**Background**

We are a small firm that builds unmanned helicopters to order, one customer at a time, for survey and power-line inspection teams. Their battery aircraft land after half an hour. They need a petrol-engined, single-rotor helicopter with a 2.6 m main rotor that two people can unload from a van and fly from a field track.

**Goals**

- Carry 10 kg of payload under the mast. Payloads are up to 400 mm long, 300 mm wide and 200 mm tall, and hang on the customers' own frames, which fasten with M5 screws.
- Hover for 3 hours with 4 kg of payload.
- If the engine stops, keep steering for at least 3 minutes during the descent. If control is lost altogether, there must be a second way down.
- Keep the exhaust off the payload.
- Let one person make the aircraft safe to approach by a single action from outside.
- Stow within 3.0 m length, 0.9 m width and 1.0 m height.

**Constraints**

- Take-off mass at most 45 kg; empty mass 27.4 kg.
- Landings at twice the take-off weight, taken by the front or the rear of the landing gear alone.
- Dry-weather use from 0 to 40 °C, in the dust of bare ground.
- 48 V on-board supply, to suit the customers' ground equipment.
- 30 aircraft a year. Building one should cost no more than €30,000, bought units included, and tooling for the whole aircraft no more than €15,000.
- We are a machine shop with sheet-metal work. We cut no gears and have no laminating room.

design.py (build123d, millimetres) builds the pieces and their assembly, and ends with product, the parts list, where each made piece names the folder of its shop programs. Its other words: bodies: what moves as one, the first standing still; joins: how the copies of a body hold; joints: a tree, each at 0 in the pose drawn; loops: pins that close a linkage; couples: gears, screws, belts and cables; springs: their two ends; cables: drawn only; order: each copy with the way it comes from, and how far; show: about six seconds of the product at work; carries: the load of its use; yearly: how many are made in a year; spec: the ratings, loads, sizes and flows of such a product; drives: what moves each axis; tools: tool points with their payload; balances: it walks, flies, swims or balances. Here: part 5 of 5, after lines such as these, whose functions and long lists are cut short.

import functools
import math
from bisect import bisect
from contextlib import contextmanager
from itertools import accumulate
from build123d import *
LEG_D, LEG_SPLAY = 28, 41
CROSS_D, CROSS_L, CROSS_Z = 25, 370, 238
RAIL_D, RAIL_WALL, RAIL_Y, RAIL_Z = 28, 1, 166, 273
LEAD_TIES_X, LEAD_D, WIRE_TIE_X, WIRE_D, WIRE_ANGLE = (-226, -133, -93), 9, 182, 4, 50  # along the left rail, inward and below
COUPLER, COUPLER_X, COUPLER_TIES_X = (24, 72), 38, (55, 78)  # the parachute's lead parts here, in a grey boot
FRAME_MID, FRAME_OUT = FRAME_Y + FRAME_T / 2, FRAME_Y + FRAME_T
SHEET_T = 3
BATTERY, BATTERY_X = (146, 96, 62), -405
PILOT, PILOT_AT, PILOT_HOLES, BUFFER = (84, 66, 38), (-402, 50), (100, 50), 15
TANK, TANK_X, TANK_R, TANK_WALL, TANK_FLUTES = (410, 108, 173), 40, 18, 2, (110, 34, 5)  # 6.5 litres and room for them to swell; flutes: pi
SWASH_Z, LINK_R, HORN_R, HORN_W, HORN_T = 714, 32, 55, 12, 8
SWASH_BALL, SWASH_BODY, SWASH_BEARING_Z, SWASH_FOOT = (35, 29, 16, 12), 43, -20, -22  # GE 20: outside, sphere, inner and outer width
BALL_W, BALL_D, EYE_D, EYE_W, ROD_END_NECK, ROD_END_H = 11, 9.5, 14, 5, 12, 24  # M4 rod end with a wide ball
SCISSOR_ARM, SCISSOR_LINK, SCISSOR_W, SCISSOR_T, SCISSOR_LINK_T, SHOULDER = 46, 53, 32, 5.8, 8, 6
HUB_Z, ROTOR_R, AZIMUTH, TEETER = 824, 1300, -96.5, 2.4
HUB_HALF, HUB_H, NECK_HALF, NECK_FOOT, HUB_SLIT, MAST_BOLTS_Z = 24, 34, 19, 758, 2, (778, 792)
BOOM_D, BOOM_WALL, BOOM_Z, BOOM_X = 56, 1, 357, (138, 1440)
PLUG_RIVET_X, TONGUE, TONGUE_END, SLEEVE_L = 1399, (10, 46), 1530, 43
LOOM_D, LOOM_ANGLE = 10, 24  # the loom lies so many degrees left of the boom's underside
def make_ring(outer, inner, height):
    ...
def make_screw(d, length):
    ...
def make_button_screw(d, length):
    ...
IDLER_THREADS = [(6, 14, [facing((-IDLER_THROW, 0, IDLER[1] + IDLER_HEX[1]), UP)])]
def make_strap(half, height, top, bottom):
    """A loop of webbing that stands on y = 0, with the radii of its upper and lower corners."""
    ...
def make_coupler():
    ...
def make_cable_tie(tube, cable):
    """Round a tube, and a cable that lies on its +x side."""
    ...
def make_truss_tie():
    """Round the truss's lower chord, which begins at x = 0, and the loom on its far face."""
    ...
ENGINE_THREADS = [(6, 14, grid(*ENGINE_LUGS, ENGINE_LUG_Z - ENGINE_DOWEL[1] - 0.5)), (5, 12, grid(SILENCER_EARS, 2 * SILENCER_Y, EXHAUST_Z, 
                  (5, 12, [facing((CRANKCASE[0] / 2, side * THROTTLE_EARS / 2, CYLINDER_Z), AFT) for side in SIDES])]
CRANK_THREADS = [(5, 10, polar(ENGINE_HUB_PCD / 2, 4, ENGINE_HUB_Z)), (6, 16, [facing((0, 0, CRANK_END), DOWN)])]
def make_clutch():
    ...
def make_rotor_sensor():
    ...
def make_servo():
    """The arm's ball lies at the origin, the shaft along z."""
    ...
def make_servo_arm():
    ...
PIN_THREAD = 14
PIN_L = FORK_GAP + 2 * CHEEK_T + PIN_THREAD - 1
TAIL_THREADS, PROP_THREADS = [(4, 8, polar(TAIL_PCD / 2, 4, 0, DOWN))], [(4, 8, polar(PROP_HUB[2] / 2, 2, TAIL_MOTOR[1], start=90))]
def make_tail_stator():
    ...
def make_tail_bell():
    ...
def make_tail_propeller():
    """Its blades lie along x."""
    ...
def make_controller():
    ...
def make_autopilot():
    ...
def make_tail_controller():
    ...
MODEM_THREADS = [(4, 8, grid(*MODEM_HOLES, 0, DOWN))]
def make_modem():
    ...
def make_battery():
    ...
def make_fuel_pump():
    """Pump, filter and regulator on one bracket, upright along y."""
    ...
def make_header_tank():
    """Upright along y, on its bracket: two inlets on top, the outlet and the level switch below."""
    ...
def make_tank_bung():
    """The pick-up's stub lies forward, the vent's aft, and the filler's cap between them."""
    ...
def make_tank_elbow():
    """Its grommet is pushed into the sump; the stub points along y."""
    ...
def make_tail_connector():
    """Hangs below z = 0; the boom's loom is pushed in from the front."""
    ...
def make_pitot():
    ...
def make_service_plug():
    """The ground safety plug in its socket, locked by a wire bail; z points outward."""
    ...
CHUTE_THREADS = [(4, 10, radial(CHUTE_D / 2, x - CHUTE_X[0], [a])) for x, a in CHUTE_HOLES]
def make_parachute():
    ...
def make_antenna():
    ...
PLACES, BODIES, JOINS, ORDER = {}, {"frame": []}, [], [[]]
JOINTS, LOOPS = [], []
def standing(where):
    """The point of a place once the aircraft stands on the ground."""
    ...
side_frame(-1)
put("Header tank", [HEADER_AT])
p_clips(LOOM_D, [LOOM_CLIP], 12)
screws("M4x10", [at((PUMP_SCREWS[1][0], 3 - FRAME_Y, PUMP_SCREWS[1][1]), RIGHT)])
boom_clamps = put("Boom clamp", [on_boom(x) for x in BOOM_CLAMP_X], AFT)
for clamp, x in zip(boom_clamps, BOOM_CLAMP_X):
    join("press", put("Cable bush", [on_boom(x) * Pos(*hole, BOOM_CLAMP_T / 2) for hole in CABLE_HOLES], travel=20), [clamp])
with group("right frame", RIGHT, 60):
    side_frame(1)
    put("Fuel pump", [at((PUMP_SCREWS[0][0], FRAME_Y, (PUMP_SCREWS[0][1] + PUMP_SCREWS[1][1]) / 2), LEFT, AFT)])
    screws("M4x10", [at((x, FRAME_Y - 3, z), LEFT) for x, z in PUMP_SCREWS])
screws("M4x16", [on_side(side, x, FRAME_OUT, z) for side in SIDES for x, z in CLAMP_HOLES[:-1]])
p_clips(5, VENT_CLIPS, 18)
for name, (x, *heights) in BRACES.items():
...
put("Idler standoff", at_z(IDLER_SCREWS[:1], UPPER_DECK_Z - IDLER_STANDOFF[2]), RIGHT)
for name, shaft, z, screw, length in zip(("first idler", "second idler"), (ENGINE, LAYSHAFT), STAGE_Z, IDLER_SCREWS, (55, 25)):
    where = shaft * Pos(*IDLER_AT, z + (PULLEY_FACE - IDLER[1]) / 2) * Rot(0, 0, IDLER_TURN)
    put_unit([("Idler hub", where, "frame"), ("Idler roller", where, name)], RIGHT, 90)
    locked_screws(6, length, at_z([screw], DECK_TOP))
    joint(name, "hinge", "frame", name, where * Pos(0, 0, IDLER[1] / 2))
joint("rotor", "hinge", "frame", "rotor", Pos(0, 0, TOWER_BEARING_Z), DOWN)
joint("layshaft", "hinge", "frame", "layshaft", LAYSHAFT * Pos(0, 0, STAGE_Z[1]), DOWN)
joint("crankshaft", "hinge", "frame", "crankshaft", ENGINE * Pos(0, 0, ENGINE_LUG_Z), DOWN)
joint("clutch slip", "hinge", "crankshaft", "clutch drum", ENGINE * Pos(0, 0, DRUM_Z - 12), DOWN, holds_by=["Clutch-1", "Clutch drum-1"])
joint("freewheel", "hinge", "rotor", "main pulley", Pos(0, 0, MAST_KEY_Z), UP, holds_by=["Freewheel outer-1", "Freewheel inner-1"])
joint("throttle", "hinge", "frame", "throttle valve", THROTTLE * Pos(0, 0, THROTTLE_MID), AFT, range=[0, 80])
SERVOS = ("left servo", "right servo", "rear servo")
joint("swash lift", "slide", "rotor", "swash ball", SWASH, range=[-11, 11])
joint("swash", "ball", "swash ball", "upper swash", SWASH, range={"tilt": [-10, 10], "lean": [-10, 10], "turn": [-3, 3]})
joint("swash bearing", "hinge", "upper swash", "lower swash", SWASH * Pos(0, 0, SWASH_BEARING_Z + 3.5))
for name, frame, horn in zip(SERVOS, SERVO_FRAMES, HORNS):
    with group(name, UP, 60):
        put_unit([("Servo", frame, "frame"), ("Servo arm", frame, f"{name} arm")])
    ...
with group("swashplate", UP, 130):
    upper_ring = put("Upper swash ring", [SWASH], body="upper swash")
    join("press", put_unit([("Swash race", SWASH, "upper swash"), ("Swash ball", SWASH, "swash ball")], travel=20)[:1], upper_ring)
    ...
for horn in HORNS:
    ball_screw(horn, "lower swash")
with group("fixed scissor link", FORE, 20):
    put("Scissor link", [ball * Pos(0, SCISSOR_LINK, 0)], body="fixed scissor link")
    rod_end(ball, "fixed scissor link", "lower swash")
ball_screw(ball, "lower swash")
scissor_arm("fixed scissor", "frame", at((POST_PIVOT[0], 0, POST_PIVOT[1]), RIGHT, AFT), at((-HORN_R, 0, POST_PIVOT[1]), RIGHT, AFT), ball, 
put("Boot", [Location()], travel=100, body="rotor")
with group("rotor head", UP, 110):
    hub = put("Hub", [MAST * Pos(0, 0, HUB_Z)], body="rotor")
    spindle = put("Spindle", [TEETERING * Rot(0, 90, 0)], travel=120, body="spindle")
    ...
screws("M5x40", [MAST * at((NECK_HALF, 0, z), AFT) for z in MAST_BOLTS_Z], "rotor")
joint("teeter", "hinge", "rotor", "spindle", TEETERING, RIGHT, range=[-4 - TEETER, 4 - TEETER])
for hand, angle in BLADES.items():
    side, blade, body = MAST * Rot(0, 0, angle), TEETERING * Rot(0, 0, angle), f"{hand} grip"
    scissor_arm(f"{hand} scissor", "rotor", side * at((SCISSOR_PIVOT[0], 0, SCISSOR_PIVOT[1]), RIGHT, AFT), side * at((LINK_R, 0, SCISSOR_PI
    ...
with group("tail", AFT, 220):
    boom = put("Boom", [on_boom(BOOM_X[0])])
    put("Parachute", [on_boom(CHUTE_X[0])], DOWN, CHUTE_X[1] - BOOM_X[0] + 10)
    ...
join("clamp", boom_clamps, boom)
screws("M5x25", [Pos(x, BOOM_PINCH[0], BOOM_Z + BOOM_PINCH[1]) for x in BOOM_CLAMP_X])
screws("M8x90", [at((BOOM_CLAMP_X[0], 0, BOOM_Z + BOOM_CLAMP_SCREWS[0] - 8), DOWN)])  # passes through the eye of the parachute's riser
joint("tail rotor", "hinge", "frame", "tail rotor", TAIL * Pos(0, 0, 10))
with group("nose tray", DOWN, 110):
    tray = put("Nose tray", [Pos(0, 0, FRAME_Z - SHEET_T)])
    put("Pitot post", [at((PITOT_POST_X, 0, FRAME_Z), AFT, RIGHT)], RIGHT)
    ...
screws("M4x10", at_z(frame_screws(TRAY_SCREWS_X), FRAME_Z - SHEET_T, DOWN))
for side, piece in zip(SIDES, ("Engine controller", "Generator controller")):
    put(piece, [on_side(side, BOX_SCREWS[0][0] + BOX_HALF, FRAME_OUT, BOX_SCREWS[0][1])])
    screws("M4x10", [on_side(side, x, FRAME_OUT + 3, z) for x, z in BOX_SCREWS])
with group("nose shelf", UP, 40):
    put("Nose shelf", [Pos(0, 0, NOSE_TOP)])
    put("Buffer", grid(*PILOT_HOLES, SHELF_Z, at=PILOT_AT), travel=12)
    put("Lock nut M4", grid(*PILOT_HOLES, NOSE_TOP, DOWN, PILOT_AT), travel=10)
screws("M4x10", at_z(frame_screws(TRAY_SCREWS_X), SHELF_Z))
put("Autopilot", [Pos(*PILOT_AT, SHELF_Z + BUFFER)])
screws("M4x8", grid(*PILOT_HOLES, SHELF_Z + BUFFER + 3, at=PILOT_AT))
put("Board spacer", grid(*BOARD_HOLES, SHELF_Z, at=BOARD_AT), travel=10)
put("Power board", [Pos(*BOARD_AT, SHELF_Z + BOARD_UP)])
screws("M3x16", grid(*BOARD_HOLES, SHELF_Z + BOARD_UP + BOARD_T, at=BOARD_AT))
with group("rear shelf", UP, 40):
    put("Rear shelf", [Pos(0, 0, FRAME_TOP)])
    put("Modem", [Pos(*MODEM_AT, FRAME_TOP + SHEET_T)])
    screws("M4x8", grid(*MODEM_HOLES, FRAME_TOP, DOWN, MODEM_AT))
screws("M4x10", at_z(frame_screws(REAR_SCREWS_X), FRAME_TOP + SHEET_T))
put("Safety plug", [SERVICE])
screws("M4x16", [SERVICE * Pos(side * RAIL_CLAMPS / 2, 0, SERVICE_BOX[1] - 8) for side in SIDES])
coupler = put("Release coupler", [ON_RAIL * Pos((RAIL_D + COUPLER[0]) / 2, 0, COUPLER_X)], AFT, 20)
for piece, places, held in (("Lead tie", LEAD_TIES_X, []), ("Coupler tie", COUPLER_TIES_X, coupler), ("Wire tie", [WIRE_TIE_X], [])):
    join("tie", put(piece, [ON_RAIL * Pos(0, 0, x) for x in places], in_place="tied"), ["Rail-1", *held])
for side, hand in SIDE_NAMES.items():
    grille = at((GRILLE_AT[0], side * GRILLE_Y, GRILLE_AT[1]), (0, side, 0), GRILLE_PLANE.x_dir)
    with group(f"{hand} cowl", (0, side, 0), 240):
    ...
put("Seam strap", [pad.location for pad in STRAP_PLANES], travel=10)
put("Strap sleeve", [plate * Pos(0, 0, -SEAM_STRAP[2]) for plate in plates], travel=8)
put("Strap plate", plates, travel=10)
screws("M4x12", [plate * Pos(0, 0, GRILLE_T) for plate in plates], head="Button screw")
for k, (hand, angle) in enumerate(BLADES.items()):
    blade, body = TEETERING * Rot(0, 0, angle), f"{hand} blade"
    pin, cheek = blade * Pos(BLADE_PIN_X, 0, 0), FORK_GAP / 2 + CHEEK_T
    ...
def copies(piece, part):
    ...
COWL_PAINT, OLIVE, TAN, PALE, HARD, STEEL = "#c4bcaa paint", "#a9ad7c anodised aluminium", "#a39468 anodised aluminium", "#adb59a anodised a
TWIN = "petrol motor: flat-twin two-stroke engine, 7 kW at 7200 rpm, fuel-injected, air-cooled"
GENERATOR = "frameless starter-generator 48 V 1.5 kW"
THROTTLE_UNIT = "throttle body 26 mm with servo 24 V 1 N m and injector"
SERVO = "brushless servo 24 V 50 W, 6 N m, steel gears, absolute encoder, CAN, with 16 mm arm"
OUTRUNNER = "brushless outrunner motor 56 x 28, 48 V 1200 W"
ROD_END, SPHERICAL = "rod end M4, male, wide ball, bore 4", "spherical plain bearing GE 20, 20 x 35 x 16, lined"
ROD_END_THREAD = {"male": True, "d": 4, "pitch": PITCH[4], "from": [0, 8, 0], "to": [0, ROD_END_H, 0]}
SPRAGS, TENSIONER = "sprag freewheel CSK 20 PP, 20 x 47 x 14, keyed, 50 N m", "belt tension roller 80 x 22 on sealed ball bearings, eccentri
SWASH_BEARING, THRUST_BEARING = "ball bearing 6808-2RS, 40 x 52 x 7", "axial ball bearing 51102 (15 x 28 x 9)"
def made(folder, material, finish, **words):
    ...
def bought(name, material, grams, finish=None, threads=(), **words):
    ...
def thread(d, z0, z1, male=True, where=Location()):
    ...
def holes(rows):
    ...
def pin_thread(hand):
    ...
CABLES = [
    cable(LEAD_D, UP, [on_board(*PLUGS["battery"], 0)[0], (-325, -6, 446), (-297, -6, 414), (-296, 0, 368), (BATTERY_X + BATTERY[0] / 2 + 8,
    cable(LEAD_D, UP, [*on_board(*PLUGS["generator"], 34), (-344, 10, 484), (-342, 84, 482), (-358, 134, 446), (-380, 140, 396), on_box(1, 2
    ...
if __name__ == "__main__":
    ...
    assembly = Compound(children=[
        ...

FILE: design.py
        *copies("Clutch", make_clutch()),  # Clutch
        *copies("Fuel pump", make_fuel_pump()),  # Fuel pump
        *copies("Header tank", make_header_tank()),  # Header tank
        *copies("Tank bung", make_tank_bung()),  # Tank bung
        *copies("Tank elbow", make_tank_elbow()),  # Tank elbow
        *copies("Tank strap", make_strap(FRAME_OUT + TANK[1], TANK[2], TANK_R, TANK_R)),  # Tank strap
        *copies("Battery strap", make_strap(BATTERY[1] / 2, BATTERY[2] + SHEET_T, 4, 0.2)),  # Battery strap
        *copies("Servo", make_servo()),  # Servo
        *copies("Servo arm", make_servo_arm()),  # Servo arm
        *copies("Rotor sensor", make_rotor_sensor()),  # Rotor sensor
        *copies("Tail stator", make_tail_stator()),  # Tail stator
        *copies("Tail bell", make_tail_bell()),  # Tail bell
        *copies("Tail propeller", make_tail_propeller()),  # Tail propeller
        *copies("Tail controller", make_tail_controller()),  # Tail controller
        *copies("Tail connector", make_tail_connector()),  # Tail connector
        *copies("Engine controller", make_controller()),  # Engine controller
        *copies("Generator controller", make_controller()),  # Generator controller
        *copies("Autopilot", make_autopilot()),  # Autopilot
        *copies("Modem", make_modem()),  # Modem
        *copies("Battery", make_battery()),  # Battery
        *copies("Pitot tube", make_pitot()),  # Pitot tube
        *copies("Safety plug", make_service_plug()),  # Safety plug
        *copies("Release coupler", make_coupler()),  # Release coupler
        *copies("Parachute", make_parachute()),  # Parachute
        *copies("Antenna", make_antenna()),  # Antenna
        *copies("Sleeve", make_ring(BOOM_D + 2, BOOM_D, SLEEVE_L)),  # Sleeve
        *copies("Leg band", make_ring(LEG_D + 3, LEG_D, 15)),  # Leg band
        *copies("Boom tie", make_cable_tie(BOOM_D, LOOM_D)),  # Boom tie
        *copies("Sleeve tie", make_cable_tie(BOOM_D + 2, LOOM_D)),  # Sleeve tie
        *copies("Truss tie", make_truss_tie()),  # Truss tie
        *copies("Lead tie", make_cable_tie(RAIL_D, LEAD_D)),  # Lead tie
        *copies("Coupler tie", make_cable_tie(RAIL_D, COUPLER[0])),  # Coupler tie
        *copies("Wire tie", make_cable_tie(RAIL_D, WIRE_D)),  # Wire tie
        *copies("Screw M4x8", make_screw(4, 8)),  # Screw M4x8
        *copies("Screw M4x10", make_screw(4, 10)),  # Screw M4x10
        *copies("Screw M4x16", make_screw(4, 16)),  # Screw M4x16
        *copies("Screw M5x12", make_screw(5, 12)),  # Screw M5x12
        *copies("Button screw M4x40", make_button_screw(4, 40)),  # Button screw M4x40
        *copies("Screw M6x60", make_screw(6, 60)),  # Screw M6x60
        *copies("Screw M6x16", make_screw(6, 16)),  # Screw M6x16
        *copies("Screw M5x16", make_screw(5, 16)),  # Screw M5x16
        *copies("Screw M6x70", make_screw(6, 70)),  # Screw M6x70
        *copies("Screw M4x20", make_screw(4, 20)),  # Screw M4x20
        *copies("Screw M4x12", make_screw(4, 12)),  # Screw M4x12
        *copies("Screw M6x100", make_screw(6, 100)),  # Screw M6x100
        *copies("Screw M6x12", make_screw(6, 12)),  # Screw M6x12
        *copies("Screw M6x55", make_screw(6, 55)),  # Screw M6x55
        *copies("Screw M6x25", make_screw(6, 25)),  # Screw M6x25
        *copies("Button screw M4x18", make_button_screw(4, 18)),  # Button screw M4x18
        *copies("Screw M10x25", make_screw(10, 25)),  # Screw M10x25
        *copies("Screw M5x40", make_screw(5, 40)),  # Screw M5x40
        *copies("Button screw M4x10", make_button_screw(4, 10)),  # Button screw M4x10
        *copies("Screw M4x25", make_screw(4, 25)),  # Screw M4x25
        *copies("Screw M5x20", make_screw(5, 20)),  # Screw M5x20
        *copies("Screw M5x30", make_screw(5, 30)),  # Screw M5x30
        *copies("Button screw M4x25", make_button_screw(4, 25)),  # Button screw M4x25
        *copies("Screw M4x18", make_screw(4, 18)),  # Screw M4x18
        *copies("Screw M5x25", make_screw(5, 25)),  # Screw M5x25
        *copies("Screw M3x16", make_screw(3, 16)),  # Screw M3x16
        *copies("Button screw M5x10", make_button_screw(5, 10)),  # Button screw M5x10
        *copies("Button screw M4x12", make_button_screw(4, 12)),  # Button screw M4x12
        *copies("Button screw M4x16", make_button_screw(4, 16)),  # Button screw M4x16
        *copies("Button screw M5x8", make_button_screw(5, 8)),  # Button screw M5x8
        *copies("Screw M8x90", make_screw(8, 90)),  # Screw M8x90
    ])

product = {
    "name": "Unmanned single-rotor helicopter",
    "yearly": 30,
    "pieces": {
        "Cowl left": made("cowl_left", "ABS", COWL_PAINT),
        "Cowl right": made("cowl_right", "ABS", COWL_PAINT),
        "Grille": made("grille", "aluminium 5052-H32", "#3c3c3e paint"),
        "Seam strap": made("seam_strap", "rubber EPDM", "black rubber"),
        "Strap plate": made("strap_plate", "aluminium 5052-H32", "aluminium"),
        "Latch": made("latch", "rubber EPDM", "black rubber"),
        "Cowl pin": made("cowl_pin", "stainless steel 303", "stainless steel", threads=[thread(5, -2, -10)]),
        "Skid": made("skid", "aluminium 6061-T6", TAN),
        "Foot": made("foot", "aluminium 6061-T6", OLIVE),
        "Leg": made("leg", "aluminium 6061-T6", TAN),
        "Knee": made("knee", "aluminium 6061-T6", OLIVE),
        "Cross tube": made("cross_tube", "aluminium 6061-T6", TAN),
        "Rail": made("rail", "aluminium 6061-T6", OLIVE),
        "Rail insert": made("rail_insert", "aluminium 6061-T6", OLIVE),
        "Corner bracket A": made("corner_bracket_a", "aluminium 6061-T6", OLIVE, threads=pin_thread(1)),
        "Corner bracket B": made("corner_bracket_b", "aluminium 6061-T6", OLIVE, threads=pin_thread(-1)),
        "Main beam": made("main_beam", "aluminium 6061-T6", OLIVE),
        "Tank beam": made("tank_beam", "aluminium 6061-T6", OLIVE),
        "Rail clamp": made("rail_clamp", "aluminium 6061-T6", "aluminium"),
        "Side frame": made("side_frame", "aluminium 6061-T6", OLIVE),
        "Front brace": made("front_brace", "aluminium 6061-T6", OLIVE),
        "Rear brace": made("rear_brace", "aluminium 6061-T6", OLIVE),
        "Nose tray": made("nose_tray", "aluminium 6061-T6", OLIVE),
        "Nose shelf": made("nose_shelf", "aluminium 6061-T6", OLIVE),
        "Rear shelf": made("rear_shelf", "aluminium 6061-T6", OLIVE),
        "Pitot post": made("pitot_post", "aluminium 6061-T6", OLIVE),
        "Tank": made("tank", "HDPE", "#2a2a2c plastic"),
        "Lower deck": made("lower_deck", "aluminium 6061-T6", OLIVE),
        "Upper deck": made("upper_deck", "aluminium 6061-T6", OLIVE),
        "Pillar": made("pillar", "aluminium 6061-T6", OLIVE),
        "Engine standoff": made("engine_standoff", "aluminium 6061-T6", OLIVE),
        "Bearing carrier": made("bearing_carrier", "aluminium 7075-T6", OLIVE),
        "Lay pulley": made("lay_pulley", "aluminium 7075-T6", HARD),
        "Main pulley": made("main_pulley", "aluminium 7075-T6", HARD),
        "Lay pinion": made("lay_pinion", "aluminium 7075-T6", HARD),
        "Clutch pulley": made("clutch_pulley", "aluminium 7075-T6", HARD),
        "Belt flange": made("belt_flange", "aluminium 6061-T6", OLIVE),
        "Clutch drum": made("clutch_drum", "steel C45", STEEL),
        "Shaft spacer": made("shaft_spacer", "steel C45", STEEL),
        "Shaft cap": made("shaft_cap", "steel C45", STEEL),
        "Layshaft": made("layshaft", "alloy steel 42CrMo4", STEEL),
        "Clutch shaft": made("clutch_shaft", "alloy steel 42CrMo4", STEEL),
        "Mast": made("mast", "alloy steel 42CrMo4", STEEL),
        "Mast sleeve": made("mast_sleeve", "aluminium 7075-T6", OLIVE),
        "Mast tower": made("mast_tower", "aluminium 7075-T6", OLIVE),
        "Fan": made("fan", "aluminium 6061-T6", OLIVE),
        "Shroud": made("shroud", "aluminium 5052-H32", "aluminium"),
        "Baffle": made("baffle", "aluminium 5052-H32", "aluminium"),
        "Servo bracket": made("servo_bracket", "aluminium 6061-T6", OLIVE),
        "Scissor post": made("scissor_post", "aluminium 6061-T6", OLIVE),
        "Upper swash ring": made("upper_swash_ring", "aluminium 7075-T6", PALE),
        "Lower swash ring": made("lower_swash_ring", "aluminium 7075-T6", PALE),
        "Servo link": made("servo_link", "aluminium 7075-T6", OLIVE),
        "Pitch link": made("pitch_link", "aluminium 7075-T6", OLIVE),
        "Scissor arm": made("scissor_arm", "aluminium 7075-T6", OLIVE),
        "Scissor link": made("scissor_link", "aluminium 7075-T6", OLIVE),
        "Hub": made("hub", "aluminium 7075-T6", OLIVE),
        "Spindle": made("spindle", "alloy steel 42CrMo4", STEEL),
        "Damper": made("damper", "rubber NBR", "black rubber"),
        "Blade grip": made("blade_grip", "aluminium 7075-T6", OLIVE),
        "Spindle cap": made("spindle_cap", "steel C45", STEEL),
        "Pitch arm": made("pitch_arm", "aluminium 7075-T6", PALE),
        "Blade": made("blade", "spruce", "#d8d8da paint"),
        "Blade spar": made("blade_spar", "aluminium 7075-T6", "#d8d8da paint"),
        "Blade bush": made("blade_bush", "aluminium 7075-T6", "aluminium"),
        "Boom": made("boom", "aluminium 6061-T6", OLIVE),
        "Ferrule": made("ferrule", "aluminium 6061-T6", TAN),
        "Boom clamp": made("boom_clamp", "aluminium 6061-T6", OLIVE),
        "Boom band": made("boom_band", "aluminium 6061-T6", PALE),
        "Stabiliser": made("stabiliser", "PA12", "#e2e2e4 paint"),
        "Tail plug": made("tail_plug", "aluminium 6061-T6", TAN),
        "Tail truss": made("tail_truss", "aluminium 7075-T6", OLIVE),
        "Guard socket": made("guard_socket", "aluminium 6061-T6", TAN),
        "Tail guard": made("tail_guard", "aluminium 6061-T6", TAN),
        "Antenna saddle": made("antenna_saddle", "PA12", "#a9b08c paint"),
        "Seat spacer": made("seat_spacer", "steel C45", STEEL),
        "Heat shield": made("heat_shield", "aluminium 5052-H32", "aluminium"),
        "Idler standoff": made("idler_standoff", "aluminium 6061-T6", OLIVE),
        "Teeter pin": made("teeter_pin", "alloy steel 42CrMo4", STEEL),
        "Power board": made("power_board", "FR4", "green"),
        "Set screw": {"bought": "ISO4026 M4x6"},
        "Lock nut M4": {"bought": "ISO10511 M4"},
        "Lock nut M6": {"bought": "ISO7040 M6"},
        "Thin nut M4": {"bought": "ISO4035 M4"},
        "Lock nut M10": {"bought": "ISO7040 M10"},
        "Washer M3": {"bought": "ISO7089 M3"},
        "Washer M4": {"bought": "ISO7089 M4"},
        "Magnet": {"bought": "MAGNET 6x3"},
        "Bearing 6004 outer": {"bought": "BEARING 6004"},
        "Bearing 6004 inner": {"bought": "BEARING 6004"},
        "Bearing 6002 outer": {"bought": "BEARING 6002"},
        "Bearing 6002 inner": {"bought": "BEARING 6002"},
        "Bearing 6902 outer": {"bought": "BEARING 6902"},
        "Bearing 6902 inner": {"bought": "BEARING 6902"},
        "Bearing 6808 outer": bought(SWASH_BEARING, "steel", 22),
        "Bearing 6808 inner": bought(SWASH_BEARING, "steel", 11),
        "Thrust bearing": bought(THRUST_BEARING, "steel", 15),
        "Thrust washer": bought(THRUST_BEARING, "steel", 8),
        "Thrust shim": bought("shim ring 20 x 28 x 1, steel, DIN 988", "steel", 2.4),
        "Swash race": bought(SPHERICAL, "steel", 31),
        "Swash ball": bought(SPHERICAL, "steel", 34),
        "Shaft snap ring": bought("shaft snap ring SW 40, 1.5 thick", "spring steel", 3.4, "blackened steel", flexible=True),
        "Bore snap ring": bought("bore snap ring SB 52, 1.5 thick", "spring steel", 4.3, "blackened steel", flexible=True),
        "Rod end": bought(ROD_END, "steel", 5, threads=[ROD_END_THREAD]),
        "Rod end ball": bought(ROD_END, "steel", 3),
        "Rod end LH": bought(ROD_END + ", left-hand", "steel", 5, threads=[{**ROD_END_THREAD, "hand": "left"}]),
        "Rod end ball LH": bought(ROD_END + ", left-hand", "steel", 3),
        "Thin nut M4 LH": bought("thin nut M4, left-hand, DIN 439", "steel", 0.5, threads=[{**thread(4, 0, 2, False), "hand": "left"}]),
        "Freewheel outer": bought(SPRAGS, "steel", 85),
        "Freewheel inner": bought(SPRAGS, "steel", 35),
        "Idler hub": bought(TENSIONER, "steel", 70, threads=holes(IDLER_THREADS)),
        "Idler roller": bought(TENSIONER, "aluminium", 125),
        "Mast shim": bought("shim ring 20 x 28 x 1, steel, DIN 988", "steel", 2.4),
        "Teeter bush": bought("wrapped composite bush 8 x 10 x 8", "steel", 1.7),
        "Scissor bush": bought("wrapped composite bush 5 x 7 x 5", "steel", 0.7),
        "Mast key": bought("low parallel key DIN6885-3 6 x 4 x 25, steel C45", "steel", 4.5),
        "Freewheel key": bought("parallel key DIN6885 A 3 x 3 x 25, steel C45", "steel", 1.7),
        "Generator key": bought("parallel key DIN6885 A 5 x 5 x 12, steel C45", "steel", 2.1),
        "Wedge washer M6": bought("wedge-lock washer pair M6, 6.5 x 10.8 x 1.8", "steel", 0.7),
        "Wedge washer M10": bought("wedge-lock washer pair M10, 10.7 x 16.6 x 2.5", "steel", 2.2),
        "Latch sleeve": bought("spacer sleeve 7 x 5.2 x 4, stainless", "stainless steel", 0.5),
        "Strap sleeve": bought("spacer sleeve 6 x 4.2 x 4, stainless", "stainless steel", 0.5),
        "Tab sleeve": bought("spacer sleeve 6 x 4.2 x 8, stainless", "stainless steel", 0.9),
        "Cable bush": bought("flanged rubber cable bush, hole 16, bore 11, 17 long", "rubber", 2.4, "black rubber"),
        "P-clip 5": bought("nylon P-clip 5 mm, 10 wide, M4, black", "PA6", 0.55, "black plastic", flexible=True),
        "P-clip 10": bought("nylon P-clip 10 mm, 10 wide, M4, black", "PA6", 0.9, "black plastic", flexible=True),
        "Key": bought("parallel key DIN6885 A 5 x 5 x 20, steel C45", "steel", 3.7),
        "Shoulder screw": bought("fitted pivot screw, shoulder 5 x 6, M4, 12.9", "steel", 3.4, "blackened steel", [thread(4, -SHOULDER, -SHOULDER - 6)]),
        "Foot rivet": bought("blind rivet 3.2 x 8, dome, aluminium, grip 3.5 to 5", "aluminium", 0.2, set=True),
        "Plug rivet": bought("blind rivet 3.2 x 10, dome, aluminium, grip 5 to 7", "aluminium", 0.24, set=True),
        "Grille rivet": bought("blind rivet 3.2 x 6, dome, aluminium, grip 1.5 to 3.5", "aluminium", 0.16, set=True),
        "Baffle rivet": bought("blind rivet 3.2 x 6, dome, aluminium, grip 1.5 to 3.5", "aluminium", 0.16, set=True),
        "Rail rivet": bought("blind rivet 3.2 x 6, dome, aluminium, grip 1.5 to 3.5", "aluminium", 0.16, OLIVE, set=True),
        "Bonding nut": bought("flanged bonding nut M4, 8 x 8", "aluminium", 1, threads=[thread(4, -0.1, -8, False)]),
        "Buffer": bought("rubber buffer mount 15 x 15 M4, stud 10 mm and tapped hole", "rubber", 7, "black rubber", [thread(4, 0, -10), thread(4, BUFFER, BUFFER - 6, False)]),
        "Board spacer": bought("aluminium round spacer M3 x 8, plain, outside 6", "aluminium", 0.4),
        "Blade pin": bought("blade bolt 10 x 56, M10, 12.9, with a flat lever", "steel", 64, "blackened steel", [thread(10, PIN_THREAD - PIN_L, -PIN_L)]),
        "Belt": bought("timing belt 560-8M-21, carbon cord", "rubber", 62, "black rubber"),
        "Boot": bought("rubber bellows for a 20 mm shaft", "rubber", 8, "black rubber"),
        "Engine": bought(TWIN, "aluminium", 2900, "aluminium", holes(ENGINE_THREADS)),
        "Crankshaft": bought(TWIN, "steel", 300, "steel", holes(CRANK_THREADS)),
        "Generator stator": bought(GENERATOR, "steel", 375, "copper"),
        "Generator rotor": bought(GENERATOR, "steel", 330, "blackened steel"),
        "Silencer": bought("two-stroke silencer, 56 mm can, stainless", "stainless steel", 190),
        "Throttle body": bought(THROTTLE_UNIT, "aluminium", 170, "black paint"),
        "Throttle valve": bought(THROTTLE_UNIT, "brass", 9),
        "Air filter": bought("wire-gauze air filter with hose clip, 34 mm neck", "stainless steel", 45),
        "Clutch": bought("centrifugal clutch 78 mm, three shoes, 15 mm keyed bore", "steel", 330),
        "Fuel pump": bought("fuel pump 24 V 15 W with filter and 3 bar regulator", "aluminium", 160),
        "Header tank": bought("header tank 0.15 l with air trap and low-level switch", "PA6", 70, "#d8d4c4 plastic"),
        "Tank bung": bought("expanding tank bung 34 mm with clunk pick-up, capped filler and roll-over vent", "rubber FKM", 40, "black rubber"),
        "Tank elbow": bought("push-in tank elbow 6 mm with grommet, hole 13", "rubber FKM", 5, "black rubber"),
        "Tank strap": bought("hook-and-loop strap 25 x 1200", "fabric", 30, "black fabric", flexible=True),
        "Battery strap": bought("hook-and-loop strap 25 x 400", "fabric", 10, "black fabric", flexible=True),
        "Servo": bought(SERVO, "aluminium", 230, "black paint"),
        "Servo arm": bought(SERVO, "steel", 20, threads=[thread(4, BALL_W / 2, BALL_W / 2 + 9.3, False)]),
        "Rotor sensor": bought("Hall sensor M8 with lock nut, 24 V", "brass", 14, "nickel", [thread(8, 0, -8)]),
        "Tail stator": bought(OUTRUNNER, "aluminium", 190, "black paint", holes(TAIL_THREADS)),
        "Tail bell": bought(OUTRUNNER, "steel", 130, "black paint", holes(PROP_THREADS)),

        "Tail propeller": bought("carbon propeller 20.5 x 6.5 inch", "carbon fibre", 48, "#242426 plastic"),
        "Tail controller": bought("brushless speed controller 48 V 40 A, CAN", "aluminium", 38, "#8a8c88 paint"),
        "Tail connector": bought("pull-apart connector, three poles, 58 V 30 A, two M4 holes", "PA6", 16, "black plastic"),
        "Engine controller": bought("engine control unit 24 V 20 W with ignition, CAN", "aluminium", 290, "black paint"),
        "Generator controller": bought("starter-generator controller 48 V 2 kW, CAN", "aluminium", 380, "black paint"),
        "Autopilot": bought("autopilot 24 V 6 W with inertial unit, GNSS, air data, release output and two CAN buses", "aluminium", 220, "#50565c paint"),
        "Modem": bought("radio modem 24 V 10 W with internal aerial", "ABS", 240, "black plastic", holes(MODEM_THREADS)),
        "Battery": bought("lithium battery 12S 44.4 V 4 Ah with protection board and thermistor", "ABS", 1200, "#2c3440 plastic"),
        "Pitot tube": bought("pitot-static tube 9 x 188", "aluminium", 24, OLIVE),
        "Safety plug": bought("safety plug and socket with locking bail, 48 V 60 A, and two 24 V loops", "aluminium", 70, "#a6ab9a paint"),
        "Release coupler": bought("sealed in-line connector, two poles, 24 V 5 A, in a rubber boot", "PA6", 22, "#8c8886 plastic"),
        "Parachute": bought("parachute cartridge 53.7 x 800, ejecting aft, with 24 V release", "nylon", 1000, "#8f9470 plastic", holes(CHUTE_THREADS)),
        "Antenna": bought("GNSS patch antenna 38 x 38, adhesive base", "ABS", 24, "#26262a plastic"),
        "Sleeve": bought("heat-shrink sleeve 75 mm, adhesive-lined", "rubber", 8, "black rubber"),
        "Leg band": bought("band of silicone tape, 15 wide", "silicone", 2, "#77747a plastic"),
        "Boom tie": bought("nylon tie 4.8 wide, drawn round boom and loom", "nylon", 1.4, "black plastic", flexible=True),
        "Sleeve tie": bought("nylon tie 4.8 wide, drawn round sleeve and loom", "nylon", 1.4, "black plastic", flexible=True),
        "Truss tie": bought("nylon tie 4.8 wide, drawn round chord and loom", "nylon", 0.5, "black plastic", flexible=True),
        "Lead tie": bought("nylon tie 4.8 wide, drawn round rail and lead", "nylon", 1, "black plastic", flexible=True),
        "Coupler tie": bought("nylon tie 4.8 wide, drawn round rail and coupler", "nylon", 1.2, "black plastic", flexible=True),
        "Wire tie": bought("nylon tie 4.8 wide, drawn round rail and wire", "nylon", 1, "black plastic", flexible=True),
        **{piece: {"bought": "ISO4762 " + piece.split()[-1]} for piece in PLACES if piece.startswith("Screw M")},
        **{piece: {"bought": "ISO7380 " + piece.split()[-1], "finish": "zinc steel"} for piece in PLACES if piece.startswith("Button screw M")},
    },
    "bodies": BODIES,
    "joins": JOINS,
    "joints": JOINTS,
    "loops": LOOPS,
    # The engine drives the rotor through the clutch, both belts and the freewheel; here the chain is named from the rotor back
    "couples": [{"follows": "layshaft", "drive": "rotor", "between": ["Lay pinion-1", "Main pulley-1"], "belt": "Belt-2"},
                {"follows": "crankshaft", "drive": "layshaft", "between": ["Clutch pulley-1", "Lay pulley-1"], "belt": "Belt-1"}],
    "springs": [{"copy": "Boot-1", "from": ["swash ball", standing(Pos(0, 0, SWASH_Z + SWASH_BALL[2] / 2))], "to": ["rotor", standing(Pos(0, 0, NECK_FOOT))]}],  # a dust bellows that folds
    "drives": [{"joint": "rotor", "by": ["Engine-1", "Crankshaft-1"], "rated": 57, "peak": 62, "speed": 6600},
               *({"joint": name, "by": [f"Servo-{k + 1}", f"Servo arm-{k + 1}"], "rated": 6, "peak": 10, "speed": 500} for k, name in enumerate(SERVOS)),
               {"joint": "throttle", "by": ["Throttle body-1", "Throttle valve-1"], "rated": 1, "peak": 1.5, "speed": 400},
               {"joint": "tail rotor", "by": ["Tail stator-1", "Tail bell-1"], "rated": 1.5, "peak": 2.2, "speed": 36000}],
    "tools": [{"on": "Main beam-1", "at": standing(Pos(0, 0, CROSS_Z)), "payload_kg": 10}],  # the load hangs under the mast, from the eyes of all four corner brackets
    "carries": [{"on": [f"Corner bracket {hand}-{k}" for hand in "AB" for k in (1, 2)], "newtons": 100}],
    "balances": True,
    "cables": CABLES,
    "order": ORDER[0],
    "show": [{"move": {"left servo": 35, "right servo": 35, "rear servo": 35}, "seconds": 0.8},
             {"move": {"left servo": -25, "right servo": 25, "rear servo": 0}, "seconds": 0.7},
             {"move": {"left servo": 0, "right servo": 0, "rear servo": -30}, "seconds": 0.7},
             {"move": {"left servo": 15, "right servo": 15, "rear servo": 15, "throttle": 70, "rotor": 180, "tail rotor": 990}, "seconds": 1.4},
             {"move": {"rotor": 1080, "tail rotor": 5940}, "seconds": 2.6, "steady": True}],
    "spec": {"grams": 27400, "size": [None, 2 * ROTOR_R, 910], "volts": 48},
}
